**Background**

University and industrial laboratories want to try new thin films on small wafers without buying a cluster tool. They need a tube furnace system with two heating zones for atomic layer and chemical vapour deposition. It evaporates a liquid precursor and doses it in turn with a reactant that is volatile at room temperature. We expect to sell 40 systems a year.

**Goals**

- Coat two 50.8 mm wafers in one run.
- Two separately controlled zones, each at least 180 mm long.
- Continuous running at 900 °C under vacuum and 1000 °C at room pressure.
- Base pressure of 0.02 mbar with the laboratory's own pump.
- Pulses of precursor and reactant down to 20 ms. Both flows stop if any supply fails.
- Precursor vapour kept at up to 180 °C as far as the furnace tube's inlet fitting.
- One person opens the furnace with under 60 N.

**Constraints**

- Supply: 230 V single phase from 16 A outlets, 4.5 kW in all.
- Compressed air at 4 to 6 bar.
- Four gases at up to 3 bar, in 1/4 inch tube.
- Pump connection KF25.
- Pressure in the furnace tube never more than 0.25 bar above the room's.
- Floor space 2.8 x 1.1 m, including the first length of pump hose but not the service lines at the back.
- Delivery on its own wheels through 900 mm doors and in a goods lift 1.8 m deep. The parts may be joined up in the laboratory.
- Total mass under 200 kg.
- Electrical safety to IEC 61010-1.
- Build cost under 30,000 euros.

## Design

## What the brief asks of the hardware

Three load cases shape the design:

- **Vacuum** pushes on the tube's end fittings.
- **Heat** at 1000 °C sits within about 200 mm of rubber seals and electronics.
- **Vapour** condenses on any cold spot between vaporizer and tube.

At 40 systems a year, no piece can pay for a press tool or a mould.

## Main choices

| Question | Chosen | Alternative | Why it loses |
|---|---|---|---|
| Frame | gas cart and furnace stand, each on four castors | one frame | 1.89 m long without the hose, too long for the 1.8 m lift unless the vacuum valve comes off too |
| Tube | 80 mm outside, 3 mm wall | 60 mm outside | bore of 54 mm leaves at most 1.2 mm a side beside a 51.6 mm wafer pocket |
| Furnace | split, with hinged lid | closed cylinder | the tube can only be drawn out endways, with a fitting off |
| Pulse valves | air-driven diaphragm valves | direct solenoid valves | the coil would sit on a 180 °C body |
| Housings | laser-cut, folded sheet | pressed or moulded | a 20,000 euro tool adds 500 euros to each of the first year's systems |

The stand with furnace, tube and valves is 1.57 m long once hose and vapour line are off.

## Three kilowatts from thin wire

Each zone is 200 mm long and has sixteen coils of 1.2 mm FeCrAl wire in series. A coil has 75 free turns on a 7 mm mean diameter, about 2.2 ohms hot. So 230² / (16 x 2.2) gives 1.5 kW a zone.

Measured across the tube, at least 50 mm of ceramic fibre surrounds the coils. With 0.25 W/mK, 1000 °C inside, 250 °C outside and the 260 mm box taken as a 280 mm cylinder, 2π x 0.25 x 0.52 x 750 / ln(140/55) is about 0.66 kW. The rest covers end losses and heating up.

The fibre lies in bright stainless shells, hung in the painted case with about 50 mm of air at front and back. A removable shield covers the electrics below. One controller with two loops runs both zones, which saves a second unit.

## Holding a glass tube that vacuum squeezes

Vacuum presses each flange inward with 0.101 MPa x π/4 x 80² = 508 N. A PTFE cushion takes this on the tube's end face.

Two O-rings of 5 mm cord slip loosely into each flange. Cones of 45° then wedge them onto the tube, down to 4 mm, a 20% squeeze. The clamp ring stops metal to metal, so the screws can't overtighten the seal.

No fitting hangs on the quartz. Two 20 mm steel rods under the furnace carry both ends and the valve arm. At the inlet post, 289 mm beyond the hangers, 100 N bends them by Fa²(a+L)/3EI = 0.7 mm, with hangers 550 mm apart. The tube has 2 mm a side in the fibre, and slots in the flange cradle set its height.

## Valves that stay fast when hot

A 33 mm piston opens each valve by 0.6 mm. Its net area is 755 mm², so 4 bar gives 302 N against a spring of about 110 N when open. Without air the spring shuts the valve with 105 N, or 3.2 MPa on the PFA seat. The 24 V pilots hang from brackets on top of the air cylinders, clear of the hot body below.

The cart feeds these pilots and the loop that lets the metering pump run. On an outlet of its own it would go on dosing after the furnace's had failed. So the furnace needs a 16 A plug with a socket in its back for the cart, and the cart's plug a tag that forbids any other outlet. Neither is in the model yet, where the cords end open. Together furnace and cart draw 13.5 + 0.5 = 14 A. If this shared outlet fails, the cart's 24 V goes too, both valves shut and the pump stops. If the vaporizer's outlet fails, its pump stops and its ready contacts open, and the PLC ends the pulses. The PLC must also stop pulses and pump when a gas flow falls below half its setting; the signals are wired, but this rule has still to be written.

Purge gas enters both ends of the inlet manifold and sweeps past each valve's port. A 0.3 mm orifice at each end holds back pressure in the hoses, an estimated 190 mbar at 200 sccm, so that doses don't run back.

## No cold spot before the flange, except where the liquid comes in

A metering pump drips liquid onto a cone in a heated steel pot. The feed head above must stay cool, or the liquid boils early. A neck of 16 mm outside and 12 mm bore, 12 mm long, passes only 16 W/mK x 88 mm² / 12 mm = 0.12 W/K, and a finned cooler sheds that.

Heating tape and jackets cover riser, line, precursor valve and manifold up to the inlet flange. PEEK bushes and pads slow this heat on its way into chassis and arm. The vapour line's 535 mm leg of 6 x 1 tube yields about 1 mm for 0.2 N (3EI/L³), so the two wheeled units needn't line up exactly.

## Materials and processes

| Pieces | Material | Process | What it asks of the shape |
|---|---|---|---|
| Cases, panels, shelves | DC01, 1.5 and 2 mm | laser, brake, powder coat | open folds, pressed-in nuts |
| Cart frame | S235 tube, 30 mm square | saw, weld | mitres, vent holes |
| Flanges, clamp rings | 304 | turning | round profiles, drilled circles |
| Pot, manifold, valve bodies | 316L | turning, milling, electropolish | straight bores that polish reaches |
| Insulation | ceramic fibre board | milling, drilling | straight channels, drilled from both ends |
| Heaters | FeCrAl wire | winding, bending | welded laps |
| Tube, boat | quartz | drawing, grinding | plain tube and plate |
| Pulse valve seats | PFA | turning | no undercuts |

Flow controllers, gauges, fittings, pilots, pump, fans, struts, castors, controllers and heating jackets are bought.

## Order of assembly

1. Weld and coat frames and cases.
2. Thread coils into the heater shells, weld them, cement the shells into the fibre.
3. Fit electrics, lower chamber, rods, inlet post and outlet uprights, and set the case on its stand.
4. Lower the tube in with its flanges on, then fit the lid.
5. Slide in the heat shield and close the rear hatch.
6. Fit manifold and pulse valves, then wrap them; fit gauge, vacuum valve and hose.
7. Roll the stand up to the finished cart, join the vapour line and plug in, the cart into the socket to be added in the back of the furnace's plug.

## Check against the brief

| Target | Verdict |
|---|---|
| Two 50.8 mm wafers | met, two 51.6 mm pockets |
| Zones of 180 mm | met, 200 mm each |
| 900 °C vacuum, 1000 °C room pressure | designed for 1000 and 1100 °C; to be tested |
| 0.02 mbar | designed for 0.013; to be tested |
| 20 ms pulses | to be tested |
| Valves shut if a supply fails | met for air and the vaporizer's outlet: a spring shuts each valve with 105 N once air or its pilot's current is gone, and the PLC ends the pulses when the vaporizer's ready contacts open. Not yet met for the furnace's outlet, its breakers and the gases, which need the shared plug, a relay behind the breakers and the PLC's rule on gas flow |
| Vapour at 180 °C | heated to the flange's face, the valve's and manifold's jackets limited to 200 °C; to be tested |
| Opening under 60 N | struts give 240 N x 107 mm = 26 N m at the start, and 60 N at the handle 60 N x 406 mm = 24 N m; the lid's moment must stay below their sum; to be tested |
| 4.5 kW, 16 A outlets | met, 3.98 kW; 14 A from the outlet of furnace and cart, 3.4 A from the vaporizer's |
| Air, gas and pump connections | met: 4 bar of air gives 302 N against the spring's 110 N, and 6 bar only 0.6 x 16.5 / 2.5 = 4 MPa in the cylinder's wall; four 1/4 inch inlets, with 1.24 x 0.3 x (33/3)² = 45 MPa in the gas tank's flat ends at 3 bar; KF25 hose |
| 0.25 bar | relief valves set to 0.2 bar; to be tested |
| 2.8 x 1.1 m | met, about 2.58 x 0.94 m with castors swung out |
| 900 mm door, 1.8 m lift | met, 0.68 m wide and 1.57 m long at most |
| 200 kg | estimated 155 to 170 kg; to be weighed |
| IEC 61010-1 | sixteen earth studs; to be tested |
| 30,000 euros | not costed, so the parts list must be priced before release; sheet work, catalogue parts and the shared controller serve it |

Weak spots that stay open:

- The wafers' inner edges lie within the 32 mm break between the heaters, so evenness there needs measuring; if it is poor, a longer boat must set the pockets further apart.
- The inlet flange and the 270 mm of tube before the furnace are unheated, and a fan cools the tube there to save the seals. A heavy precursor may condense there. The buyer has still to name the precursors; one that condenses needs a heated flange and tube end.
- The outlet's clamp ring is only 80 mm from the furnace collar and has no fan. Its seal temperature needs a test, and the outlet a fan like the inlet's if the silicone gets too hot.
- Between each pulse valve's seat and the manifold's gallery lie about 80 mm of passage that the purge gas doesn't sweep. This passage only empties by pumping, so the pause between pulses must be found by test.
- The furnace's main switch and breakers lie behind the plug that it is to share with the cart. If one of them opens, the outlet still feeds the cart, which goes on pulsing until its user stops it. This misses the brief: a relay fed from behind the breakers must signal the PLC to stop pulses and pump.

design.py (build123d, millimetres) builds the pieces and their assembly, and ends with product, the parts list, where each made piece names the folder of its shop programs. Its other words: bodies: what moves as one, the first standing still; joins: how the copies of a body hold; joints: a tree, each at 0 in the pose drawn; stops: copies that meet at the end of a range; loops: pins that close a linkage; followers: pushed along until they touch; springs: their two ends; order: each copy with the way it comes from, and how far; show: about six seconds of the product at work; carries: the load of its use; yearly: how many are made in a year; spec: the ratings, loads, sizes and flows of such a product; drives: what moves each axis; tools: tool points with their payload; harnesses: wires and cables with their ends, holds and runs, cut to length. Part 1 of 8:

FILE: design.py
"""Two-zone tube furnace ALD system: gas cart, vaporizer, pulse valves, split furnace on its stand, vacuum outlet."""

from functools import reduce
from itertools import product as combinations
from math import atan2, cos, degrees, dist, radians, sin, sqrt, tan
from operator import mul

from build123d import *


UP, DOWN, LEFT, RIGHT, FRONT, BACK = (0, 0, 1), (0, 0, -1), (-1, 0, 0), (1, 0, 0), (0, -1, 0), (0, 1, 0)
ADD, CUT = Mode.ADD, Mode.SUBTRACT
SAME, TURNED, OVER = Rot(0, 0, 0), Rot(0, 0, 180), Rot(180, 0, 0)
BOTH = [SAME, TURNED]


def pm(size, middle=0):
    return middle - size, middle + size


def grid(xs, ys):
    return [(x, y) for x in xs for y in ys]


def row(pitch, count, middle=0):
    return [middle + pitch * (k - (count - 1) / 2) for k in range(count)]


def vents(columns, rows, x, y):
    return grid(row(VENT_PITCH[0], columns, x), row(VENT_PITCH[1], rows, y))


def polar(radius, angle):
    return radius * cos(radians(angle)), radius * sin(radians(angle))


def ring(circle, count, start=0):
    return [polar(circle / 2, start + 360 * k / count) for k in range(count)]


def about(middles, spots):
    return [(u + x, v + y) for u, v in middles for x, y in spots]


def at(x, y, z, way=UP, across=None):
    """A place whose z axis points the given way."""
    return Location(Plane((x, y, z), x_dir=across or (BACK if abs(way[0]) == 1 else RIGHT), z_dir=way))


def on(spots, z=0):
    return [Pos(x, y, z) for x, y in spots]


def each(*steps):
    """Every place that a chain of places, or of lists of places, leads to."""
    return [reduce(mul, chain) for chain in combinations(*(s if isinstance(s, list) else [s] for s in steps))]


# ---------------------------------------------------------------- Sizes

SHEET, STOUT, PLATE = 1.5, 2, 3
CLEAR = {3: 3.4, 4: 4.5, 5: 5.5, 6: 6.6}
CLINCH_HOLE = {3: 4.2, 4: 5.4, 5: 6.4, 6: 8.75}
PILOT = 3.3  # for 4.2 tapping screws
SET_SCREW_L = 10
BREAK, RELIEF = -0.3, 2  # a broken edge in a profile; the relief at the end of a thread, in pitches
LINE_D, LINE_WALL, LINE_BEND, TIGHT_BEND = 6, 1, 15, 12
SOCKET = 15.3  # a twin-ferrule fitting 6 takes this much tube, which runs straight for 20 or more
SUPPLY_D = 6.35  # the gas inlets take 1/4 inch tube
GAS_BORE, CONNECTOR_L, CONNECTOR_SPIGOT, SPIGOT_L = 4.6, 26, 8, 2
BULKHEAD_OUT, BULKHEAD_IN, BULKHEAD_THREAD, BULKHEAD_HOLE = 24, 26, 14, 12.3
BUTTON_HOLE, GLAND_HOLE, ROCKER_HOLE = 22.3, 16.3, (22, 29)
BUTTON_TRAVEL, ROCKER_ON, ROCKER_PIVOT = 3, 14, -2
CORD_D, CABLE_D, SOCKET_FACE, SOCKET_BACK, SOCKET_PINS = 6.5, 8.5, 12, 10, ring(5, 4, 45)
DIN_L, LONG_DIN_L, DIN_H, DIN_T, DIN_SCREWS = 300, 380, 7.5, 1, grid(row(137.5, 3), [0])  # top-hat rail 35 x 7.5
DIN_STEP, DIN_ENTRY = 14, 9  # from a rail unit's face to its shoulder, and on to the wires
GAUGE_BACK, TAB_L, TWO_TABS, FOUR_TABS, LAMP_BACK, BUTTON_BACK, ROCKER_BACK, CONTROLLER_BACK = 46, 8, grid([0], pm(5)), grid(pm(5), pm(5)), 45, 50, 20, 95
MOUNT_H, LOOM_W, LOOM_FOOT, LOOM_SCREWS, LOOM_POST_L, LOOM_BAR_L = 5, 24, 40, grid([0], (-16, -31)), 110, 275
WASHER_T, EARTH_NUT, LUG_T = 0.8, 3.2, 1
NEEDLE_D, NEEDLE_ORIFICE, NEEDLE_ROOM, NEEDLE_THREAD, NEEDLE_PITCH, NEEDLE_TURNS, KNOB_H = 5, 4, 8, 8, 0.75, 4, 13
NEEDLE_SHUT, NEEDLE_LIFT = -360 * NEEDLE_TURNS, NEEDLE_PITCH * NEEDLE_TURNS
NEEDLE_TIP = NEEDLE_LIFT - NEEDLE_ORIFICE / 2  # an open needle's 90 degree tip stands this far over its seat
DIAL_DEPTH, DIAL_T, DIAL_RIM, WINDOW_T = 4, 2, 3, 1.5
FAN, FAN_H, FAN_BORE, GUARD_WIRE, FAN_SCREWS = 120, 38, 114, 1.6, grid(pm(52.5), pm(52.5))
VENT_SLOT, VENT_PITCH = (60, 5), (80, 14)
GRILLE_SLOT, GRILLE_ROWS = 4, row(6.5, 16)  # too narrow for a fingertip

# Castors
CASTOR_H, CASTOR_PLATE, CASTOR_TRAIL, WHEEL_D = 92, 2, 25, 70
CASTOR_BOLTS = grid(pm(31), pm(23))
PAD, PAD_T = 90, 8
BASE_Z = CASTOR_H + PAD_T
CASTOR_HEADINGS = (-72, 0, -165, 90, 165, 178, 150, 90)  # cart, then stand

# Stand
STAND = Pos(0, 10, 0)
STAND_L, STAND_W, STAND_H, LEG = 600, 560, 795, 45
SHELF_RIM, STAND_TOP_RIM, LEG_SCREW, LEG_SLOT = 30, 40, 24, 18
SHELF_TOPS = (BASE_Z + SHELF_RIM, 481)
STAND_SCREW_Z = (*(z - SHELF_RIM / 2 for z in SHELF_TOPS), STAND_H - STAND_TOP_RIM / 2)
STAND_CASTORS = grid(pm((STAND_L - PAD) / 2), pm((STAND_W - PAD) / 2))  # the legs stand on the pads
PAD_WEB, PAD_WEB_H = PAD - 2, 20
RIB_W, RIB_H, RIB_LAP, RIB_OFFSET, STAND_RIB_L = 36, 16, 15, 145, 586  # hat ribs under the feet of furnace and vaporizer, and under the shelves

# Gas cart, about the floor under its middle
CART = Pos(-902, 57, 0)
CUBE, BAR, BAR_WALL, BAR_CORNER = 600, 30, 1.5, 2
BAR_VENT, BAR_VENT_Z = 3, -9  # vent for welding
SPAN = CUBE - 2 * BAR
CART_TOP, FLOOR_Z, DECK_Z = BASE_Z + CUBE, BASE_Z + BAR, BASE_Z + (CUBE + BAR) / 2
BAY_H = (SPAN - BAR) / 2
LOW_BAY, HIGH_BAY = FLOOR_Z + BAY_H / 2, DECK_Z + BAY_H / 2
PANEL_W, PANEL_H, PANEL_FACE = SPAN - 2, BAY_H - 2, CUBE / 2 - 1
BATTEN_W, BATTEN_L, BATTEN_T, BATTEN_HOLES = 20, 245, 4, row(110, 3)
BATTEN_X = (SPAN - BATTEN_W) / 2
PANEL_SCREWS, TOP_HOLES = grid(pm(BATTEN_X), BATTEN_HOLES), row(230, 3)
TOP_SCREWS = grid(pm(BATTEN_X), TOP_HOLES)
CART_RIB_L = SPAN - 2 * BATTEN_W - 4
DECK_RIM, PANEL_RIM, GROMMET_HOLE = 18, 14, 32
CART_FLOOR_VENTS, GAS_PANEL_VENTS, POWER_PANEL_VENTS = vents(5, 3, 0, -215), vents(5, 3, 0, 75), vents(3, 4, -100, -30)
CONSOLE_FRONT, CONSOLE_KNEE = -403, 505
CONSOLE_LOW, CONSOLE_TOP = pm(PANEL_H / 2, HIGH_BAY)
CONSOLE_TILT = degrees(atan2(CONSOLE_TOP - CONSOLE_KNEE, -PANEL_FACE - CONSOLE_FRONT))
SLOPE = Pos(0, (CONSOLE_FRONT - PANEL_FACE) / 2, (CONSOLE_TOP + CONSOLE_KNEE) / 2) * Rot(CONSOLE_TILT, 0, 0)
SCREEN_AT, SCREEN_SIZE, SCREEN_HOLE, SCREEN_GLASS, SCREEN_BACK, SCREEN_PORT = (22, 2), (204, 150), (192, 138), (154, 92), 30, (-60, -40)
TANK_GAUGE_AT, CONSOLE_SWITCH_AT, HEX_KEY_AT = (-182, 2), (218, 2), (92, -165)
TANK_GAUGE = dict(flange=86, case=62, proud=7)
CHANNEL_X, GAS_Z = row(92, 5), 458  # the tank's outlet, the vaporizer's inert carrier, then the three gases that the tank mixes
CARRIER_X, MIXED_X, PORT_RISE = CHANNEL_X[1], [CHANNEL_X[0], *CHANNEL_X[2:]], 100
GAS_VALVE_L, GAS_VALVE_SIDE, GAS_VALVE_PORT, GAS_VALVE_SEAT, GAS_VALVE_TOP = 62, 30, 28, -34, 7
MFC_Y, MFC_L, MFC_H, MFC_AXIS, MFC_SCREWS = 70, 124, 131, 12.7, [(-9, -34.5), (9, 34.5)]  # MFC foot
MFC_SPOTS, BRIDGE_L, BRIDGE_W, BRIDGE_LAP, BRIDGE_SLOT, BRIDGE_SCREWS = grid(CHANNEL_X[1:], [MFC_Y]), 54, 94, 28, 10, [(-19, -62), (19, 62)]
BRIDGE_H = GAS_Z - MFC_AXIS - DECK_Z
CHECK_L, TEE_ARM = 60, 26
CHECK_Y = (MFC_Y + MFC_L / 2 + PANEL_FACE - BULKHEAD_IN) / 2
LINK_TUBE_L = CHECK_Y - CHECK_L / 2 - MFC_Y - MFC_L / 2 + 2 * SOCKET
VALVE_TUBE_Y = CONSOLE_FRONT + GAS_VALVE_L - SOCKET
CHANNEL_TUBE_L = MFC_Y - MFC_L / 2 + SOCKET - VALVE_TUBE_Y
RELIEF_OFFSET, RELIEF_TEE_Y = 46, 122
OUTLET_TUBE_L = RELIEF_TEE_Y - TEE_ARM + SOCKET - VALVE_TUBE_Y
PORT_Y = PANEL_FACE - BULKHEAD_IN + SOCKET
PORT_STEP = [(PORT_Y - LINK_TUBE_L / 2, 0), (PORT_Y - LINK_TUBE_L / 2, PORT_RISE), (PORT_Y, PORT_RISE)]  # each line steps up to the rear panel, and so takes up the frame's error
INLET_TUBE_WAY, OUTLET_STUB_WAY = ([(0, y - start, z) for y, z in [(start, 0), *PORT_STEP]] for start in (PORT_Y - LINK_TUBE_L, RELIEF_TEE_Y + TEE_ARM - SOCKET))
RELIEF_WAY = [(TEE_ARM - SOCKET, 0, 0), (RELIEF_OFFSET, 0, 0), (RELIEF_OFFSET, CHECK_Y - CHECK_L / 2 + SOCKET - RELIEF_TEE_Y, 0)]
TEE_Y = PANEL_FACE + BULKHEAD_OUT + LINK_TUBE_L - 2 * SOCKET + TEE_ARM
TANK_X, TANK_Y, TANK_Z, TANK_D, TANK_L, TANK_WALL = 45, -190, 550, 70, 392, 2
TANK_END_W, TANK_FOOT, TANK_TAP_X, TANK_FOOT_HOLES = TANK_D + 8, 26, 46, grid([17], pm(22))  # gauge and drain
BOTTLE_X, BOTTLE_D, BOTTLE_H, BOTTLE_NECK, BOTTLE_STRAP_HOLES = -180, 50, 130, 48, grid(pm(46), [0])
STRAP_W, STRAP_LAP, CHEEK_FLANGE, STANDOFF_L = 50, 22, 236, 8
GEAR_Y, GEAR_W, GEAR_D, GEAR_H, GEAR_LAP, GEAR_FOOT = 35, 460, 390, 16, 24, grid(row(200, 3), pm(209))
GEAR_RAILS, GEAR_STUDS, BOARD_AT, BOARD, BOARD_HOLES = grid([-45], (95, -115)), grid([-20], (175, 152)), (165, -105), (100, 70), grid(pm(45), pm(30))
BOARD_T, BOARD_CORNER, BOARD_HOLE, BOARD_TERMINALS, BOARD_TERMINAL_Y = 1.6, 2, 3.2, {"J2": -30, "J1": 0, "J3": 28}, 29
CART_ENTRIES, DECK_GROMMETS, POST_OFFSET = grid(row(45, 4, 40), [60]), [(-235, -110), (46, -110)], 20
DECK_STUDS, CONSOLE_STUD = grid((-60, 240), [-235]), (240, -340)
TANK_TUBE_WAY = [
    (GAS_VALVE_PORT - SOCKET, 0, 0),
    (TANK_X, 0, 0),
    (TANK_X, TANK_Y - CONSOLE_FRONT - GAS_VALVE_SIDE, 0),
    (TANK_X, TANK_Y - CONSOLE_FRONT - GAS_VALVE_SIDE, TANK_Z - TANK_D / 2 - CONNECTOR_L + SOCKET - GAS_Z),
]
CARRIER_TUBE_WAY = [*TANK_TUBE_WAY[:2], *((TANK_X, y - CONSOLE_FRONT - GAS_VALVE_SIDE, z) for y, z in PORT_STEP)]
PORT_X = [*CHANNEL_X, CHANNEL_X[0] + RELIEF_OFFSET, CARRIER_X + TANK_X]

# Furnace, about the middle of the tube's heated length
AXIS_Z = 1195
FURNACE = Pos(0, 0, AXIS_Z)
CASE_L, CASE_W, CASE_H, LID_H, SPLIT, CAP_H = 600, 370, 335, 180, 0.75, 30
INNER_X, INNER_Y, LID_TOP, CASE_FLOOR = CASE_L / 2 - SHEET, CASE_W / 2 - SHEET, LID_H - SHEET, STOUT - CASE_H
FEET, FOOT_HOLE = grid(pm(258), pm(145)), 9
CASE_RIM, LEDGE_H, CASE_VENTS, LID_VENTS = 16, 18, vents(5, 3, 0, -125), vents(6, 3, 0, 125)
BLOCK_L, BLOCK_W, BLOCK_H, SHOULDER = 520, 260, 130, 6
LEDGE_W, LEDGE_Y, LIP_Y, LEDGE_HOLES, LINER_T = 20, 172, 141, row(220, 3), 1
SHELL_LIP, SHELL_END, STRIP_LAP, STRIP_SLOT = 20, -8, 9, (36, 4)  # the shell's bright ends screen the gas struts from the block
FIBRE_BORE, INSERT_D = 84, 116
ZONE_X, ZONE_L, ZONE_GAP, HEATER_ID, HEATER_OD = 116, 200, 10, 110, 160
CHANNEL_D, MOUTH_D, MOUTH_R, BLOCK_REBATE, BLOCK_BEVEL = 10.5, 18, 48, 10, 2
PROBE_HOLE, LEAD_HOLE, TIP_HOLE, TIP_DEPTH = 6.5, 9, 8.4, 9
COIL_WIRE, COIL_D, COIL_PITCH, COIL_TURNS, COIL_R = 1.2, 7, 2.4, 80, 61  # under six wires across, so that it stands when hot; 75 free turns: 2.2 ohms and 1.5 W/cm2
SHELL_COILS = 8  # to a heater shell, sixteen in series a zone
COIL_STEP, SHELL_LINKS = 180 / SHELL_COILS, SHELL_COILS - 1
COIL_ANGLES = row(COIL_STEP, SHELL_COILS)
CHANNELS, MOUTHS = ([polar(radius, angle - 90) for angle in COIL_ANGLES] for radius in (COIL_R, MOUTH_R))
LEAD_D, LEAD_LAP, LEAD_END, LEAD_BEND = 2, 15, -143, 2.5
LEAD_R = COIL_R + (COIL_D - COIL_WIRE - LEAD_D) / 2
LEAD_DROP, LEAD_Y = polar(LEAD_R, COIL_ANGLES[-1])
LEAD_X, TERMINAL_EAR, TERMINAL_GRIP = ZONE_X + (ZONE_L + ZONE_GAP) / 2, 16, 7
LEADS, TERMINAL_SCREWS = grid(pm(LEAD_X), pm(LEAD_Y)), grid(pm(LEAD_X - TERMINAL_EAR), pm(LEAD_Y))
LINK_HALF = polar(LEAD_R, COIL_STEP / 2)[1]
COIL_LINK_WAY = [(-LEAD_LAP, -LINK_HALF, 0), (0, -LINK_HALF, 0), (0, LINK_HALF, 0), (-LEAD_LAP, LINK_HALF, 0)]
COIL_LEAD_WAY = [(-LEAD_LAP, 0, 0), (0, 0, 0), (0, 0, LEAD_END + LEAD_DROP)]
PROBES, PROBE_EARS = grid(pm(ZONE_X), [0]), grid([0], pm(19))
TERMINAL_ENTRY, PROBE_ENTRIES = (-8, 0, 14), [(-9, y, 11) for y in pm(5)]
CLIP_D, LEAD_CLIP_D, CLIP_T, CLIP_FOOT, CLIP_X, CLIP_Y, CROSS_CLIP_X = 7, 3.2, 1, 11, 120, 85, 170
SHELL_SCREWS = TERMINAL_SCREWS + about(PROBES, PROBE_EARS) + grid(pm(CLIP_X), pm(CLIP_Y + CLIP_FOOT)) + [(CLIP_FOOT, -CLIP_Y)] + grid(pm(CROSS_CLIP_X + CLIP_FOOT), [0])
COLLAR, COLLAR_T, COLLAR_CORNER, COLLAR_ROUND, COLLAR_SCREWS = 152, 25, 22, 3, grid(pm(57), [-57])
INSERT_L = (CASE_L - BLOCK_L) / 2 + COLLAR_T + 1
GRIP_Z, GRIP_HOLE = -157, (92, 32)
CONTROL_Z, CONTROL_PLATE, CONTROL_CORNER, CONTROL_RIM = -227, (396, 158), 12, 7
CONTROLLER_AT, CONTROLLER_FACE, CONTROLLER_HOLE, POWER_LAMP_AT = (-136, 2), 96, 92, (99, 16)
START_AT, STOP_AT, MAIN_SWITCH_AT = grid(row(40, 3, 99), [-33])
BUTTONS = [POWER_LAMP_AT, START_AT, STOP_AT, MAIN_SWITCH_AT]
HANDLE_Z, HANDLE_SCREWS, HANDLE_D, HANDLE_BUSH = 76, pm(68), 16, 6
LATCH_SCREWS, KEEPER_SCREWS, KEEPER_SLOT, LATCH_OPEN, LOOP_SLACK = grid(pm(14), [36]), grid(pm(6), [-30]), 6.4, 100, 84
LATCH_PIVOT, LATCH_PIN, LATCH_BAR, LATCH_WIRE = (14, 8), (26, 6), -26.5, 3  # height and stand-off; the pin lies past centre
HINGE_Y, HINGE_X, HINGE_HOLES, HINGE_LEAF, LID_OPEN = 191, pm(170), grid(pm(18), [-32]), 2.5, 70
STRUT_X, STRUT_FOOT, STRUT_HEAD, STRUT_TUBE = 286, (76, -190), (85, 25), 155  # the struts carry the lid from 27 degrees up
STRUT_FLANGE_D, STRUT_FLANGE_T = 44, 2.5  # it spreads the pin's load over the wall
STRUT_RAISED = Vector(HINGE_Y, 0) + (Vector(STRUT_HEAD) - Vector(HINGE_Y, 0)).rotate(Axis.Z, -LID_OPEN)
STRUT_SHUT = dist(STRUT_FOOT, STRUT_HEAD)
STRUT_STROKE = (STRUT_RAISED - Vector(STRUT_FOOT)).length - STRUT_SHUT
STRUT_WAY = (0, (STRUT_FOOT[0] - STRUT_HEAD[0]) / STRUT_SHUT, (STRUT_FOOT[1] - STRUT_HEAD[1]) / STRUT_SHUT)  # rod down: the oil wets the seal and damps the stroke's end
SERVICE_Z, SERVICE_HOLE, SERVICE_COVER, SERVICE_SCREWS = -223, (420, 176), (464, 196), grid(pm(221), pm(77))
SERVICE_PLUG, SERVICE_STUD, REAR_FANS = (0, -10), (0, 62), grid(pm(110), [22])
MAINS_GLAND, LOOP_GLAND, LOOP_D, LOOP_THREAD, FAN_SOCKET, COVER_SOCKET = (265, -290), (-100, -75), 12, 20, (-265, -290), (265, -233)
CASE_STUD, LID_STUDS, COVER_STUD = (195, -90), grid((-170, -245), [75]), (-245, 110)
SHIELD_L, SHIELD_W, SHIELD_H, SHIELD_FOOT, SHIELD_WINDOW, SHIELD_SCREWS = 490, 230, 165, 24, (150, 90), grid(pm(232), pm(95))
SHIELD_SLIDE, SHIELD_LEDGE, SHIELD_EAR, SHIELD_RIM, SHIELD_LIP = SERVICE_HOLE[0] - 6, 58, 24, 20, 10
SHIELD_EAR_X, SHIELD_EAR_Z = 197, SHIELD_H - 11
FURNACE_RAIL, LID_SWITCH_AT, LID_SWITCH_BACK, LID_SWITCH_TABS = (15, 30), (165, 157), 30, grid(pm(8), [0])
STRIP_VENTS = [(x, y) for x, y in grid(row(44, 11), pm(3.3, LID_SWITCH_AT[1])) if abs(abs(x) - LID_SWITCH_AT[0]) > 28]  # clear of the lid switch
FAN_X, FAN_Z, FAN_BRACKET_H, FAN_BRACKET_SCREWS, COVER_EARTH = 70, 87, 24, grid(pm(35), [14]), (-278, 165)

# Tube and flanges; along the axis they are measured outward from the tube's end
TUBE_D, TUBE_WALL, TUBE_L, TUBE_X = 80, 3, 1040, -75
INLET_X, OUTLET_X = pm(TUBE_L / 2, TUBE_X)
INLET, OUTLET = Pos(INLET_X, 0, AXIS_Z) * TURNED, Pos(OUTLET_X, 0, AXIS_Z)
FLANGE_D, HUB_D, CLAMP_NECK, TUBE_BORE, SEAL_BORE = 124, 98, 90, 81.5, 90.2  # quick coupling for an 80 furnace tube; slack O-rings slip into its bore
HUB_FACE, CUSHION, SEAL_FLOOR, DISC_FACE, DISC_BACK, CLAMP_BACK = 12, 2, -6, -18, -27, -35
# Cones of 45 degrees in flange and clamp ring wedge the O-rings on the tube: by 20% in the screws' last 3.4 mm, up to a metal stop
SEAL_WEDGE, SEAL_SQUEEZED, SPACER_L, NOSE_D = 6.8, 4, 5, 88.6
SPACER_Z = SEAL_FLOOR - SEAL_WEDGE - SPACER_L
SEAL_SEATS, CLAMP_CONE = (SPACER_Z + SPACER_L + SEAL_SQUEEZED / 2, SPACER_Z - SEAL_SQUEEZED / 2), SPACER_Z - SEAL_WEDGE
CLAMP_NOSE = CLAMP_CONE + (NOSE_D - TUBE_D) / 2
FLANGE_SCREWS, CRADLE_SCREWS = ring(110, 6), ring(110, 4, 45)
UPPER_FLANGE_SCREWS, LOWER_FLANGE_SCREWS = FLANGE_SCREWS[:4], FLANGE_SCREWS[4:]
PLUG_D, PLUG_BORE, PLUG_L, PLUG_X = 70, 14, 60, 250
EYE_WIRE, EYE_HOLE, EYE_HALF, EYE_HEIGHT, EYE_BEND = 1.6, 5, 12, 16, 2.5
EYE_BACK, EYE_FRONT, EYE_HOLES = -(PLUG_L + EYE_WIRE) / 2, PLUG_L / 2 + 20, grid(pm(EYE_HALF), [EYE_HEIGHT])
EYE_WAY = [(x, 0, z) for x, z in ((0.5, EYE_BACK), (EYE_HALF, EYE_BACK), (EYE_HALF, EYE_FRONT), (-EYE_HALF, EYE_FRONT), (-EYE_HALF, EYE_BACK), (-0.5, EYE_BACK))]
HOOK_D, HOOK_L, HOOK_BEND, HOOK_GRIP_AT = 6, 600, 9, (390, -100)
HOOK_WAY = [(-HOOK_L, 0, 24), (-HOOK_L, 0, 0), (0, 0, 0), (0, 32, 0), (-102, 32, 0)]
BOAT, BOAT_T, WAFER_D, WAFER_T, POCKETS, POCKET_DEPTH = (160, 60), 3, 50.8, 0.28, grid(pm(32), [0]), 0.4
BOAT_CORNER, POCKET_D, HOOK_HOLE, HOOK_AT = 4, WAFER_D + 0.8, 8, (BOAT[0] / 2 - 11, 0)  # wafer pocket 51.6
BOAT_Z = -sqrt((TUBE_D / 2 - TUBE_WALL) ** 2 - (BOAT[1] / 2) ** 2)
WAFER_Z = BOAT_Z + BOAT_T - POCKET_DEPTH

# Rails and posts
ROD_D, ROD_Y, ROD_Z, ROD_FROM, ROD_L = 20, 70, 817, -628, 1019
SUPPORT_H, SUPPORT_FOOT, SUPPORT_HOLES, HANGER_X = 31, 10, pm(21), 275
SUPPORT_TOP = ROD_Z + SUPPORT_H
SUPPORT_SCREW_Y = [y + step for y in pm(ROD_Y) for step in SUPPORT_HOLES]
HANGER_SCREWS = grid(pm(HANGER_X), SUPPORT_SCREW_Y)
POST_W, POST_D, POST_H, POST_BASE, POST_STRIDE, GUSSET_H = 150, 18, 244, (122, 200), 51, 62
POST_FOOT = SUPPORT_TOP + PLATE - AXIS_Z
INLET_BASE, ROD_TAP = -31, 18
CRADLE_T, CRADLE_DROP, CRADLE_SHOULDER, CRADLE_TOP, CRADLE_CROWN = 4, -203, 36, 64, 30
CRADLE_SLOT, CRADLE_SLOT_RISE, POST_SCREWS = 50, 12, [*grid(pm(52), [-178]), (0, -125)]
ARM_L, ARM_W, ARM_H, ARM_KNEE, ARM_TIP, ARM_NOTCH = 232, 118, 54, 65, 11, 32
ARM_STUD, ARM_CLIP, VALVE_PAD_D, VALVE_PAD_T = (170, -15), (170, -22), 30, 5
UPRIGHT, UPRIGHT_ENDS, UPRIGHT_TAPS = 16, (ROD_Z - AXIS_Z - 12, -20), (-35, -70)
SADDLE_W, SADDLE_D, SADDLE_SLOT, SADDLE_ENDS, SADDLE_BACK, SADDLE_SCREWS = 176, 28, 16, (-90, -10), CLAMP_BACK - PLATE, grid(pm(ROD_Y), UPRIGHT_TAPS)

# Pulse valves, from the underside of the body
VALVE_X, VALVE_Y, VALVE_BODY, VALVE_AXIS, VALVE_SCREWS = -787, 40, 32, 14, [(-7, -7), (7, 7)]
BODY_TOP, DIAPHRAGM_Z, DIAPHRAGM_T, DIAPHRAGM_WAVE, BOSS_TOP, BONNET_TOP = 26, 30, 0.15, 0.3, 38, 40
NECK_THREAD, CYLINDER_Z, CYLINDER_FLOOR, PISTON_Z, PISTON_TOP = 54, 62, 68, 70, 78
CAP_Z, CYLINDER_TOP, CAP_TOP, CYLINDER_D, PISTON_D, STEM_D, LIFT = 99, 105, 111, 38, 33, 8, 0.6
STEM_SEAL_Z, PISTON_SEAL_Z, ROD_SEAL_Z = 64.5, 74, 86
DIAPHRAGM_D, BOWL_D, BOWL_Z, SEAT_D, SEAT_Z, ORIFICE, OUTFLOW, OUTFLOW_X, VALVE_TAP = 20, 17, 28.5, 8.2, 27, 4, 3.5, 6.6, 9.5
SEAT_LAND, SEAT_RIM, SEAT_SHOULDER, SEAT_RIM_TOP = 7.6, 9.4, 29, 29.5  # the rim holds the seat in, and keeps it from creeping
SEAT_LIP = (SEAT_D - SEAT_LAND) / 2
STEM_THREAD, PISTON_TAP, PISTON_ROD_TOP, AIR_WAY, AIR_PORT, AIR_PORT_Z = 8, 11, 90, 2, 1.5, 68.7
NUT_FLATS, NUT_Z, NUT_BORE, SPANNER_HOLE, SPANNER_HOLES = 28, 29, 14.5, 3, grid([0], pm(14))
SPRING_D, SPRING_WIRE, SPRING_COILS, SPRING_FREE = 26, 2.5, 3, 31.5  # 105 N as fitted: 3.2 MPa on the hot seat
STEM_PLAY, SEAL_PLAY = 0.03, 0.15  # a side: the bonnet alone guides the stem; in cylinder and cap only the O-rings touch
PILOT_X, PILOT_SCREWS, PILOT_PORT, PILOT_PORT_Z, PILOT_LEAD = -30, grid([0], pm(8)), 22, -14, (-14, 0, -42)
ELBOW_PORT, ELBOW_Z, ELBOW_HOLE, CAP_SCREWS, CAP_TAP = 18, 14, 12, grid(pm(11), [0]), 8
JACKET_NOSE, LAGGING = -47, 4
MALE_L, GASKET_T, GLAND_L, SEAL_NUT_BACK, WELD_SOCKET = 22, 0.7, 33, 7.9, 3  # face seal 1/4
SEAL_FACE = MALE_L + GASKET_T
MANIFOLD, MANIFOLD_L, UNION_L = 18, 104, 42
GALLERY = 5  # purge gas enters at both ends, and sweeps each valve's port toward the feed tube in the middle
RESTRICTOR_BORE, RESTRICTOR_COLLAR = 0.3, 0.5  # 200 sccm of purge hold 190 mbar before the two, so that no pulse blows back into the hoses
MANIFOLD_PORTS, TUBE_SOCKET = {-1: pm(VALVE_Y), 1: [0]}, LINE_D + 0.1
MANIFOLD_X = VALVE_X + VALVE_BODY / 2 + SEAL_FACE + GLAND_L - WELD_SOCKET + MANIFOLD / 2
FEED_FROM, FEED_TO = MANIFOLD_X + MANIFOLD / 2 - WELD_SOCKET, INLET_X - HUB_FACE - SEAL_FACE - GLAND_L
FEED_TUBE_L = FEED_TO - FEED_FROM
VALVE_INLET_X = VALVE_X - VALVE_BODY / 2 - SEAL_FACE - GLAND_L

# Outlet
KF_RIM, KF_NECK, KF_BORE, KF_RECESS, KF_DEPTH, KF_WEB = 40, 28, 24, 26.2, 2.5, 3.9  # KF25
CLAMP_PIN, CLAMP_SCREW, CLAMP_LUG = 27.5, -33, 10
KF_BACK = 3 + (KF_RIM - KF_NECK) / 2 * tan(radians(15))
BALL_X, BALL_FACE, BALL_BODY, BALL_D, BALL_BORE, BALL_JOINT, SEAT_BACK = 614, 38, 56, 34, 20, 21, 16
BALL_FLAT, BALL_SEAL_Z, HUB_Z, HUB_TOP, LEVER_RISE, LEVER_L, STOP_PIN = 27, 19, 30.5, 46, 24, 65, 13
BALL_SHOULDER, BALL_SPIGOT, BALL_SLOT, BALL_SLOT_Z, END_FLATS, SEAL_DEPTH = 28, 13, 4.1, 13, 50, 1.5
GLAND_D, GLAND_PITCH, GLAND_FLATS, GLAND_HEAD, GLAND_Z, GLAND_FLOOR, TONGUE, TONGUE_TOP, STEM_FLAT = 14, 0.75, 16, 3, 23, 20.5, 4, 17.1, 3
HUB_R, HUB_BORE_TOP, HUB_SCREW_Z, LEVER_D, LEVER_FOOT, LEVER_FLOOR = 17, 38, 35, 8, 10, 7
LEVER_KNOB, LEVER_KNOB_FLAT, LEVER_STUD, LEVER_TIP = 20, 8, 5, LEVER_L - 1.5
SEAT_PLAY, SEAT_SPIGOT = 0.2, 24.8  # each seat floats on an O-ring, which presses it on the ball
STOP_PIN_D, STOP_PIN_L, STOP_PIN_Z, STOP_PIN_HOLE, STOP_TRACK, STOP_TRACK_DEPTH = 5, 14, 19, 4.97, 5.1, 3.5
LEVER = Pos(0, 0, HUB_Z + 2) * Rot(0, 90 - LEVER_RISE, 0)
PIPE_FACE, GAUGE_X, VENT_Z, VENT_PORT, VENT_TOP, STEM_FOOT = BALL_X - BALL_FACE - KF_WEB, 518, 58, 25, 28, 11
GAUGE_STEM_D, GAUGE_STEM_WALL = 10, 2  # it bears 70 N sideways at the gauge's plug
GAUGE_STEM_HOLE = GAUGE_STEM_D + 0.1
GAUGE_H, GAUGE_PLUG_H, GAUGE_STEM_L = 101, 40, VENT_Z - VENT_PORT + SOCKET - STEM_FOOT
D_SUB_L, D_SUB_W, D_SUB_DEEP, D_SUB_GRIP = 17, 9, 6, 0.04  # the shell of a nine-way D-sub, which grips across its width
GAUGE_NECK, GAUGE_NUT_FLATS, GAUGE_NUT_H, GAUGE_WINDOW, GAUGE_WINDOW_Z = 24, 18, 14, (15, 16), 60
PIPE_L = PIPE_FACE - OUTLET_X - HUB_FACE + WELD_SOCKET
GAUGE_PORT = PIPE_L - PIPE_FACE + GAUGE_X
HOSE_D, HOSE_ROOT, HOSE_PITCH, HOSE_CUFF = 40, 35, 7, 34
HOSE_WAY = [(HOSE_CUFF, 0), (105, -22), (174, -63), (244, -122), (339, -212), (460, -312), (558, -385), (644, -440)]
HOSE_FALL = 32

# Vaporizer, about the middle of its underside
VAP_X, VAP_Y, VAP_FOOT = -898, 102, 13
VAP_Z = CART_TOP + VAP_FOOT
VAPORIZER = Pos(VAP_X, VAP_Y, VAP_Z)
VAP_W, VAP_D, VAP_H, VAP_FEET = 340, 344, 305, grid(pm(150), pm(145))
VAP_FACE, VAP_BACK = SHEET - VAP_D / 2, VAP_D / 2
CHASSIS_RIM, HOOD_RIM, PANEL_FOOT, VAP_VENTS = 30, 18, 24, vents(3, 4, 40, 250) + vents(3, 3, 40, 50)
HOOD_EDGE = 12  # the hood's sides end above the floor, to clear the brake's ram
BEZEL_SCREWS, VAP_PANEL_SCREWS, HOOD_SCREWS = [(0, 10), (0, 296)], grid(row(110, 3), [-156]), grid(pm(120), [294])
BEZEL_RIM, BEZEL_BORDER, BEZEL_WINDOWS, VAP_COLUMNS = 10, 9, ((17, 88), (105, 288)), (53, 127)
HEAT_FACE, HEAT_HOLE = 48, 45
VAP_LAMPS, VAP_CONTROLLERS, VAP_SWITCHES = (grid(VAP_COLUMNS, [z]) for z in (268, 218, 144))
VAP_GAUGE_AT, FLOWMETER_AT, FLOWMETER_STUDS = (-25, 243), (-143, 190), grid([0], pm(43))
FLOW_BACK, FLOW_AXIS, FLOW_SEAT, FLOW_TOP, FLOW_TUBE, FLOAT_D = 14, 12, 8, 28, (-30, 47), 5
FLOAT_REST = FLOW_TUBE[0] + sqrt(FLOAT_D**2 - NEEDLE_ORIFICE**2) / 2
FLOAT_RISE = FLOW_TUBE[1] - FLOAT_D / 2 - FLOAT_REST
VAP_GAUGE = dict(flange=72, case=50, proud=12)
LIQUID_AT, SPEED_AT, PUMP_AT, PUMP_BRACKET_SCREWS = (-99, 240), (-96, 145), (-16, 165), grid(pm(24), [0])
PUMP_REACH, PUMP_DROP, PUMP_BRACKET_W, PUMP_HOLE, PUMP_SCREWS = 48, 15, 70, 34, grid(pm(27), [0])
PUMP_NOZZLE, PUMP_NOZZLES = 44, grid(pm(9), [14])  # delivery, suction
POT_AT, POT_Z, POT_D, POT_H, POT_BORE, POT_DEPTH, POT_OUTLET = (-30, 70), 40, 95, 110, 65, 92.5, 70  # 120 ml of sump lie under the ports
QUILL_D, QUILL_BORE, INJECTOR_RISE, INJECTOR_BODY, INJECTOR_REACH = 1.6, 0.25, 22, (45, 70), 86
FINE_PORT = dict(flats=8, tube=QUILL_D, neck=5)  # ferrule fitting 1/16
POT_LEGS, POT_HEATERS, POT_SCREWS = ring(80, 3, 60), ring(80, 3), ring(82, 6)
POT_LID, FEED_HEAD, FEED_HEAD_D, CARRIER_Z, LINER_D, LINER_L = 12, 56, 24, 34, 12, 44
LINER_FOOT, LINER_TAP = 5, 7.5  # the liner stands on its nut
CONE_SEAT, CONE_RIM, CONE_H, CONE_TIP, PRESS = 64, 7, 27, 6, 0.06
CHOKE_D, CHOKE_Z, CHOKE_L = 16, 21, 12  # the thin neck keeps the pot's heat from the feed head
COOLER_Z, COOLER_HUB, COOLER_BORE, FIN_D, FIN_T, FIN_GAP, FINS = 44, 32, 18, 60, 2, 3, 6
COOLER_H, COOLER_GRIP = FINS * (FIN_T + FIN_GAP) - FIN_GAP, FEED_HEAD - COOLER_Z
CARTRIDGE_D, CARTRIDGE_L, CARTRIDGE_THREAD, POT_TAP, CUTOUT_AT, POT_EARTH = 8, 60, 10, 12, (-20, -12), (-20, 12)
LID_SPIGOT, POT_SEAL_W, LIQUID_BORE, MIXING_BORE, CARRIER_PORTS, LEG_STUD = 3, 2.6, 2, 5, 3, 8
SLEEVE_D, SLEEVE_BORE, SLEEVE_H, SLEEVE_SLOT = POT_D + 40, POT_D + 0.4, POT_Z + POT_H - SHEET, 20
SLEEVE_SLOTS = {LEFT: POT_Z + POT_OUTLET - 1, RIGHT: 15}  # the middles of their round ends: outlet, leads
POT_CAP_H, POT_CAP_ROOM, POT_CAP_BORE, POT_CAP_SPLIT = 25, 17.5, CHOKE_D + 2, 0.25
TRAY, TRAY_RIM, TRAY_AT = (170, 144), 24, (-55, -71)  # from the panel to the pot's sleeve, under every joint of the liquid's way
VAPOUR_AT, CARRIER_AT, VAP_ENTRIES, VAP_RAIL = (-135, 240), (-135, 70), [*grid((-135, 45, 90), [130]), (135, 200), (-95, 185)], (98, 10)
VAP_STUDS, SOCKET_STUDS, VAP_PANEL_STUD, VAP_LOOM = grid([152], (85, -60)), grid((-5, 140), [VAP_ENTRIES[1][1]]), (50, -156), (90, 178)
POT_VENT_AT, SWITCH_L = (-100, 35), 50
BUSH_D, BUSH_T, BUSH_SPIGOT, NUT_WRAP = 22, 3, 0.7, 16.2  # the last is the bore of tape wound over ferrule nuts
VAPOUR_VALVE_L, VAPOUR_VALVE_TOP, VAPOUR_STUB = 56, 26, 2 * SOCKET + 10
VAPOUR_VALVE_Y = VAP_BACK + BUSH_T + BULKHEAD_OUT + VAPOUR_STUB - 2 * SOCKET + VAPOUR_VALVE_L / 2
GUARD_X, GUARD_Z, GUARD_L, GUARD_W, GUARD_H, GUARD_LUG = -163, 227, 100, 50, 60, 20
GUARD_SCREWS, AIR_Y_AT, AIR_Y_FALL = grid([26], pm(41)), (25, 2), 38
AIR_Y_H, AIR_AXIS, AIR_IN, AIR_OUT, AIR_BRANCHES, COUPLING_L = 16, 10.5, 24, -20, pm(7), 58
LINE_REAR, LINE_KNEE, LINE_FALL, JACKET_D, VAPOUR_BEND = 560, -905, 10, 13, 25
RISER_WAY = [
    (POT_AT[0] - POT_D / 2 - CONNECTOR_L + SOCKET - VAPOUR_AT[0], 0, 0),
    (0, 0, 0),
    (0, 0, VAPOUR_AT[1] - POT_Z - POT_OUTLET),
    (0, VAP_BACK + BUSH_T - BULKHEAD_IN + SOCKET - POT_AT[1], VAPOUR_AT[1] - POT_Z - POT_OUTLET),
]
VAPOUR_WAY = [
    (VALVE_INLET_X, VALVE_Y, AXIS_Z),
    (LINE_KNEE, VALVE_Y, AXIS_Z),
    (VAP_X + VAPOUR_AT[0], LINE_REAR, AXIS_Z - LINE_FALL),
    (VAP_X + VAPOUR_AT[0], LINE_REAR, VAP_Z + VAPOUR_AT[1]),
    (VAP_X + VAPOUR_AT[0], VAP_Y + VAPOUR_VALVE_Y + VAPOUR_VALVE_L / 2 - SOCKET, VAP_Z + VAPOUR_AT[1]),
]
VAPOUR_CORNERS = [Vector(corner) - Vector(VAPOUR_WAY[0]) for corner in VAPOUR_WAY]


# ---------------------------------------------------------------- Features
# Each works on the part that is being built. A sketch across X is drawn in (y, z), across Y in (x, z), across Z in (x, y).

PLANES = {"X": Plane.YZ, "Y": Plane.XZ, "Z": Plane.XY}
MIDDLE = [(0, 0)]


def plane_of(axis):
    return PLANES[axis] if isinstance(axis, str) else Plane(axis)


def outline(corners):
    """A polygon; a third number rounds that corner, or chamfers it if negative."""
    with BuildSketch() as sketch:
        Polygon(*[corner[:2] for corner in corners], align=None)
        for x, y, size in (corner for corner in corners if len(corner) == 3):
            (fillet if size > 0 else chamfer)(sketch.vertices().sort_by_distance((x, y, 0))[0], abs(size))
    return sketch.sketch


def pad(sketch, start, end, axis="Z", mode=ADD):
    plane = plane_of(axis)
    low = -max(start, end) if plane is PLANES["Y"] else min(start, end)
    extrude(plane.offset(low) * sketch, abs(end - start), dir=plane.z_dir, mode=mode)


def prism(corners, start, end, axis="Z", mode=ADD):
    pad(outline(corners), start, end, axis, mode)


def slab(width, height, start, end, spots=MIDDLE, axis="Z", mode=ADD, r=0):
    with BuildSketch() as sketch:
        with Locations(*spots):
            RectangleRounded(width, height, r) if r else Rectangle(width, height)
    pad(sketch.sketch, start, end, axis, mode)


def disc(d, start, end, spots=MIDDLE, axis="Z", mode=ADD):
    with BuildSketch() as sketch:
        with Locations(*spots):
            Circle(d / 2)
    pad(sketch.sketch, start, end, axis, mode)


def hexagon(flats, start, end, axis="Z", mode=ADD):
    with BuildSketch() as sketch:
        RegularPolygon(flats / 2, 6, major_radius=False)
    pad(sketch.sketch, start, end, axis, mode)


def holes(d, start, end, spots=MIDDLE, axis="Z"):
    disc(d, start, end, spots, axis, CUT)


def windows(width, height, start, end, spots=MIDDLE, axis="Z", r=0):
    slab(width, height, start, end, spots, axis, CUT, r)


def slots(length, width, start, end, spots=MIDDLE, axis="Z", turn=0):
    with BuildSketch() as sketch:
        with Locations(*spots):
            SlotOverall(length, width, rotation=turn)
    pad(sketch.sketch, start, end, axis, CUT)


def turned(profile, axis="Z", mode=ADD):
    """A profile of (radius, length) revolved about X, Z or the z axis of a place."""
    plane = plane_of(axis)
    revolve(Plane(plane.origin, plane.x_dir, -plane.y_dir) * outline(profile), Axis(plane.origin, plane.z_dir), mode=mode)


def sleeve(outside, bore, start, end, axis="Z", mode=ADD):
    turned([(bore / 2, start), (outside / 2, start), (outside / 2, end), (bore / 2, end)], axis, mode)


def folded(line, t, start, end, axis="Z"):
    """Sheet folded along a line, with the metal on its left and an inside radius of one thickness."""
    points = [Vector(*point) for point in line]
    ways = [(b - a).normalized() for a, b in zip(points, points[1:])]
    lefts = [Vector(-way.Y, way.X) for way in ways]
    near, far = [], []
    for point, before, after in zip(points, lefts[:1] + lefts, lefts + lefts[-1:]):
        across, turn = point + (before + after) * (t / (1 + before.dot(after))), before.cross(after).Z
        radii = ((), ()) if abs(turn) < 1e-9 else ((2 * t,), (t,)) if turn > 0 else ((t,), (2 * t,))
        near.append((point.X, point.Y, *radii[0]))
        far.append((across.X, across.Y, *radii[1]))
    prism(near + far[::-1], start, end, axis)


def pan(length, width, rims, t, place=SAME):
    """A floor with rims folded up (one height, or front, right, back and left), relieved and closed at the corners."""
    slab(length - 4 * t, width - 4 * t, 0, t, axis=place)
    for side, height in enumerate(rims if isinstance(rims, tuple) else [rims] * 4):
        half, reach = (width / 2, length / 2) if side % 2 else (length / 2, width / 2)
        edge = place * Rot(0, 0, 90 * side) * at(0, 0, 0, LEFT, FRONT)
        if height:
            folded([(reach - 3 * t, 0), (reach, 0), (reach, height)], t, *pm(half - 2 * t), edge)
            slab(t, height - 2 * t, *pm(half - t - 0.15), [(reach - t / 2, height / 2 + t)], edge)


def hat(width, height, lap, t, length):
    """A hat section along X that stands on its two laps."""
    half, crown = width / 2, height - t
    folded([(-half - lap, 0), (-half, 0), (-half, crown), (half, crown), (half, 0), (half + lap, 0)], t, *pm(length / 2), "X")


def bent(points, d, bore, radius):
    """Tube or wire bent through its corner points."""
    with BuildLine() as path:
        FilletPolyline(*points, radius=radius)
    with BuildSketch(Plane(points[0], z_dir=Vector(points[1]) - Vector(points[0]))) as section:
        Circle(d / 2)
        if bore:
            Circle(bore / 2, mode=CUT)
    sweep(section.sketch, path.wire())


def ferrule_port(way, start, mouth, flats=14, tube=LINE_D, neck=9.5):
    """Neck, nut and socket of a ferrule fitting, along the z axis of a place."""
    disc(neck, start, mouth - 11, axis=way)
    hexagon(flats, mouth - 11, mouth, way)
    holes(tube, mouth - SOCKET, mouth, axis=way)


def catches(hole, grip, width):
    """Two sprung barbs of a panel unit, which catch 0.5 behind the panel."""
    for side in pm(1):
        prism([(side * (hole / 2 - 0.5), -grip - 8), (side * (hole / 2 + 0.5), -grip), (side * (hole / 2 - 0.5), -grip)], *pm(width / 2), "X")


def tabs(width, back, spots):
    """Flat tabs for push-on receptacles, on the back of a panel unit."""
    slab(width, 0.8, -back - TAB_L, -back, spots)


def fan_grille(start, end, middles):
    for y in GRILLE_ROWS:
        slots(round(2 * sqrt((FAN_BORE / 2 - 2) ** 2 - y**2)), GRILLE_SLOT, start, end, about(middles, [(0, y)]))


def kf_end(face, inward, bore):
    """The profile of a KF25 flange, from its bore round to its neck."""
    steps = [(bore / 2, KF_DEPTH), (KF_RECESS / 2, KF_DEPTH), (KF_RECESS / 2, 0), (KF_RIM / 2, 0, BREAK), (KF_RIM / 2, 3), (KF_NECK / 2, KF_BACK)]
    return [(radius, face + inward * depth, *edge) for radius, depth, *edge in steps]


def groove(radius, root, middle, width):
    return [(radius, middle - width / 2), (root, middle - width / 2), (root, middle + width / 2), (radius, middle + width / 2)]


def screw_end(d, pitch, tip, shoulder):
    """A male thread, from its chamfered tip to the relief at its shoulder."""
    way, depth = 1 if shoulder > tip else -1, round(0.7 * pitch, 1)
    root, relief = d / 2 - depth, shoulder - way * RELIEF * pitch
    return [(root, tip), (d / 2, tip + way * depth), (d / 2, relief), (root, relief), (root, shoulder)]


def nut_end(d, pitch, mouth, floor):
    """A female thread, from its mouth to the relief at its floor."""
    relief = floor - (1 if floor > mouth else -1) * RELIEF * pitch
    return [(d / 2, mouth), (d / 2, relief), (d / 2 + 0.2, relief), (d / 2 + 0.2, floor)]


def hex_blank(flats, low, high):
    """The turned outside of a hexagon, whose corners are chamfered at 30 degrees."""
    land, corner = flats / 2 - 0.3, 0.6 * flats
    drop = (corner - land) * tan(radians(30))
    return [(land, low), (corner, low + drop), (corner, high - drop), (land, high)]


# ---------------------------------------------------------------- Standard parts


def shank(d, length):
    return [(0, -length), (0.38 * d, -length), (d / 2, 0.12 * d - length), (d / 2, 0)]


def make_button_screw(d, length):
    head, height, key = {3: (5.7, 1.65, 2), 4: (7.6, 2.2, 2.5), 5: (9.5, 2.75, 3), 6: (10.5, 3.3, 4)}[d]
    with BuildPart() as screw:
        turned([*shank(d, length), (head / 2, 0), (head / 2, 0.15 * height), (0.45 * head, 0.4 * height), (0.24 * head, height), (0, height)])
        hexagon(key, 0.35 * height, height, mode=CUT)
    return screw.part


def make_cap_screw(d, length):
    head, key = {3: (5.5, 2.5), 5: (8.5, 4), 6: (10, 5)}[d]
    with BuildPart() as screw:
        turned([*shank(d, length), (head / 2, 0), (head / 2, 0.9 * d), (0.45 * head, d), (0, d)])
        hexagon(key, 0.45 * d, d, mode=CUT)
    return screw.part


def make_castor_bolt():
    with BuildPart() as bolt:
        turned([*shank(6, 8), (0, 0)])
        hexagon(10, 0, 4)
    return bolt.part


def make_tapping_screw():
    with BuildPart() as screw:
        turned([(0, -9.5), (0.4, -9.5), (2.1, -6.1), (2.1, 0), (4, 0), (4, 2), (2.6, 3.5), (0, 3.5)])
        windows(4, 0.9, 1.8, 3.5)
        windows(0.9, 4, 1.8, 3.5)
    return screw.part


def make_set_screw():
    with BuildPart() as screw:
        turned([*shank(4, SET_SCREW_L), (0, 0)])
        hexagon(2, -2, 0, mode=CUT)
    return screw.part


def make_nut(d, flats, height):
    with BuildPart() as nut:
        hexagon(flats, 0, height)
        holes(d, 0, height)
    return nut.part


def make_clinch_nut(d):
    outside, height = {3: (6.3, 1.5), 4: (7.9, 2), 5: (8.7, 2), 6: (11, 4)}[d]
    with BuildPart() as nut:
        disc(outside, 0, height)
        disc(CLINCH_HOLE[d], -0.9, 0)
        holes(d, -0.9, height)
    return nut.part


def make_sleeve(outside, bore, length):
    with BuildPart() as piece:
        sleeve(outside, bore, 0, length)
    return piece.part


def make_round_bar(d, length):
    with BuildPart() as bar:
        disc(d, 0, length)
        chamfer(bar.edges().filter_by(GeomType.CIRCLE), min(d / 10, 1))
    return bar.part


def make_o_ring(bore, cord):
    with BuildPart() as seal:
        Torus((bore + cord) / 2, cord / 2)
    return seal.part


def make_e_clip():
    with BuildPart() as clip:
        sleeve(12, 6, 0, 0.7)
        windows(6, 5.2, 0, 0.7, [(3, 0)])
    return clip.part


def make_cable_gland(cable, d=16):
    neck, cap = d / 2 - 0.4, d / 2 + 2.6
    with BuildPart() as gland:
        turned([(0, -8), (d / 2, -8), (d / 2, 0), (neck, 0), (neck, 5.5), (cap, 5.5), (cap, 19), (neck, 25), (0, 25)])
        hexagon(d + 3, 0, 3.5)
        holes(cable, -8, 25)
    return gland.part

def make_panel_socket():
    with BuildPart() as socket:
        turned([(0, -SOCKET_BACK), (8, -SOCKET_BACK), (8, 0), (7, 0), (7, SOCKET_FACE), (0, SOCKET_FACE)])
        hexagon(19, 0, 3.5)
        holes(1.2, 5, SOCKET_FACE, SOCKET_PINS)
    return socket.part


def make_panel_plug():
    with BuildPart() as plug:
        add(make_panel_socket())
        holes(10, 5, SOCKET_FACE)
        disc(1.2, 5, SOCKET_FACE - 1, SOCKET_PINS)
    return plug.part


def make_castor_plate():
    with BuildPart() as plate:
        slab(80, 64, CASTOR_H - CASTOR_PLATE, CASTOR_H, r=7)
        turned([(0, 77), (9, 77), (9, 79.9), (6, 79.9), (6, 86), (24, 86), (26, CASTOR_H - CASTOR_PLATE), (0, CASTOR_H - CASTOR_PLATE)])
        holes(CLEAR[6], CASTOR_H - CASTOR_PLATE, CASTOR_H, CASTOR_BOLTS)
    return plate.part


def make_castor_fork():
    with BuildPart() as fork:
        prism([(-25, 76), (-19, 81), (19, 81), (30, 74), (44, 44, 20), (38, 22, 10), (12, 22, 12), (-25, 60, 25)], *pm(20), "Y")
        prism([(22, 78), (54, 72), (69, 57), (65, 48), (34, 56)], *pm(20), "Y")
        windows(100, 35, 10, 80, [(27.5, 0)])
        turned([(0, 80), (28, 80), (28, 86, 3), (0, 86)])
        holes(12.1, 78, 86)
        folded([(22, 75.5), (54, 69.5), (69, 55), (84, 59)], 2, *pm(18), "Y")  # brake pedal
        disc(8, *pm(20), [(CASTOR_TRAIL, WHEEL_D / 2)], "Y")
        for way in (FRONT, BACK):
            hexagon(13, 20, 25, at(CASTOR_TRAIL, 0, WHEEL_D / 2, way))
    return fork.part


def make_castor_wheel():
    half = [(4.05, 17.3), (9, 17.3), (9, 9), (21, 9), (22, 14), (WHEEL_D / 2, 14, 6)]
    with BuildPart() as wheel:
        turned(half + [(r, -z, *edge) for r, z, *edge in half[::-1]])
    return wheel.part


def make_fan_frame():
    with BuildPart() as frame:
        slab(FAN, FAN, 0, 4, r=6)
        disc(FAN - 2, 4, FAN_H - 4)
        slab(FAN, FAN, FAN_H - 4, FAN_H, r=6)
        holes(FAN_BORE, 0, FAN_H)
        slab(FAN - 2, 6, 0, 3)
        slab(6, FAN - 2, 0, 3)
        turned([(0, 0), (24, 0), (24, 6), (6, 6), (6, 7), (4, 7), (4, 30), (0, 30)])
        holes(4, 0, FAN_H, FAN_SCREWS)
    return frame.part


def make_fan_rotor():
    with BuildPart() as rotor:
        turned([(0, 7), (25, 7), (25, 35, 3), (0, 35)])
        for blade in range(5):
            slab(32, 36, -0.7, 0.7, axis=Rot(0, 0, 72 * blade) * Pos(37, 0, 21) * Rot(38, 0, 0), r=6)
        holes(8.1, 7, 31)
    return rotor.part


def make_fan_guard():
    with BuildPart() as guard:
        for turn in pm(45):
            slab(146, GUARD_WIRE, 0, GUARD_WIRE, axis=Rot(0, 0, turn))
        for d in range(32, FAN, 16):
            sleeve(d + 2 * GUARD_WIRE, d, 0, GUARD_WIRE)
        disc(9, 0, GUARD_WIRE, FAN_SCREWS)
        holes(CLEAR[4], 0, GUARD_WIRE, FAN_SCREWS)
    return guard.part


def controller_terminals(size, column):
    return grid([column * size / 3], row(size / 7, 6))


def make_controller(size, hole, grip):
    with BuildPart() as unit:
        slab(size, size, 0, 8, r=2)
        slab(hole - 0.4, hole - 0.4, -CONTROLLER_BACK, 0)
        catches(hole, grip, size / 3)
        windows(0.86 * size, 0.6 * size, 7, 8, [(0, size / 8)])
        disc(size / 7, 8, 9, grid(row(0.22 * size, 4), [-0.32 * size]))
        windows(5, 4, -CONTROLLER_BACK, 8 - CONTROLLER_BACK, controller_terminals(size, -1) + controller_terminals(size, 1))
    return unit.part


def make_controller_display(size):
    with BuildPart() as display:
        slab(0.86 * size, 0.6 * size, 7, 8, [(0, size / 8)])
    return display.part


def make_lamp():
    with BuildPart() as lamp:
        turned([(0, -LAMP_BACK), (10, -LAMP_BACK), (10, -18), (11, -18), (11, 0), (15, 0), (15, 4), (13.5, 4), (13.5, 13, 4), (0, 13)])
        tabs(4.8, LAMP_BACK, TWO_TABS)
    return lamp.part


def make_button_body(width, spots):
    with BuildPart() as body:
        turned([(0, -BUTTON_BACK), (10, -BUTTON_BACK), (10, -18), (11, -18), (11, 0), (16, 0), (16, 11, 1.5), (13.1, 11), (13.1, 3), (0, 3)])
        tabs(width, BUTTON_BACK, spots)
    return body.part


def make_button_cap():
    with BuildPart() as cap:
        turned([(0, 6), (13, 6), (13, 16, 2), (0, 16)])
    return cap.part


def make_main_switch_knob():
    with BuildPart() as knob:
        disc(26, 3, 13)
        slab(8, 25, 13, 27, r=3)
    return knob.part
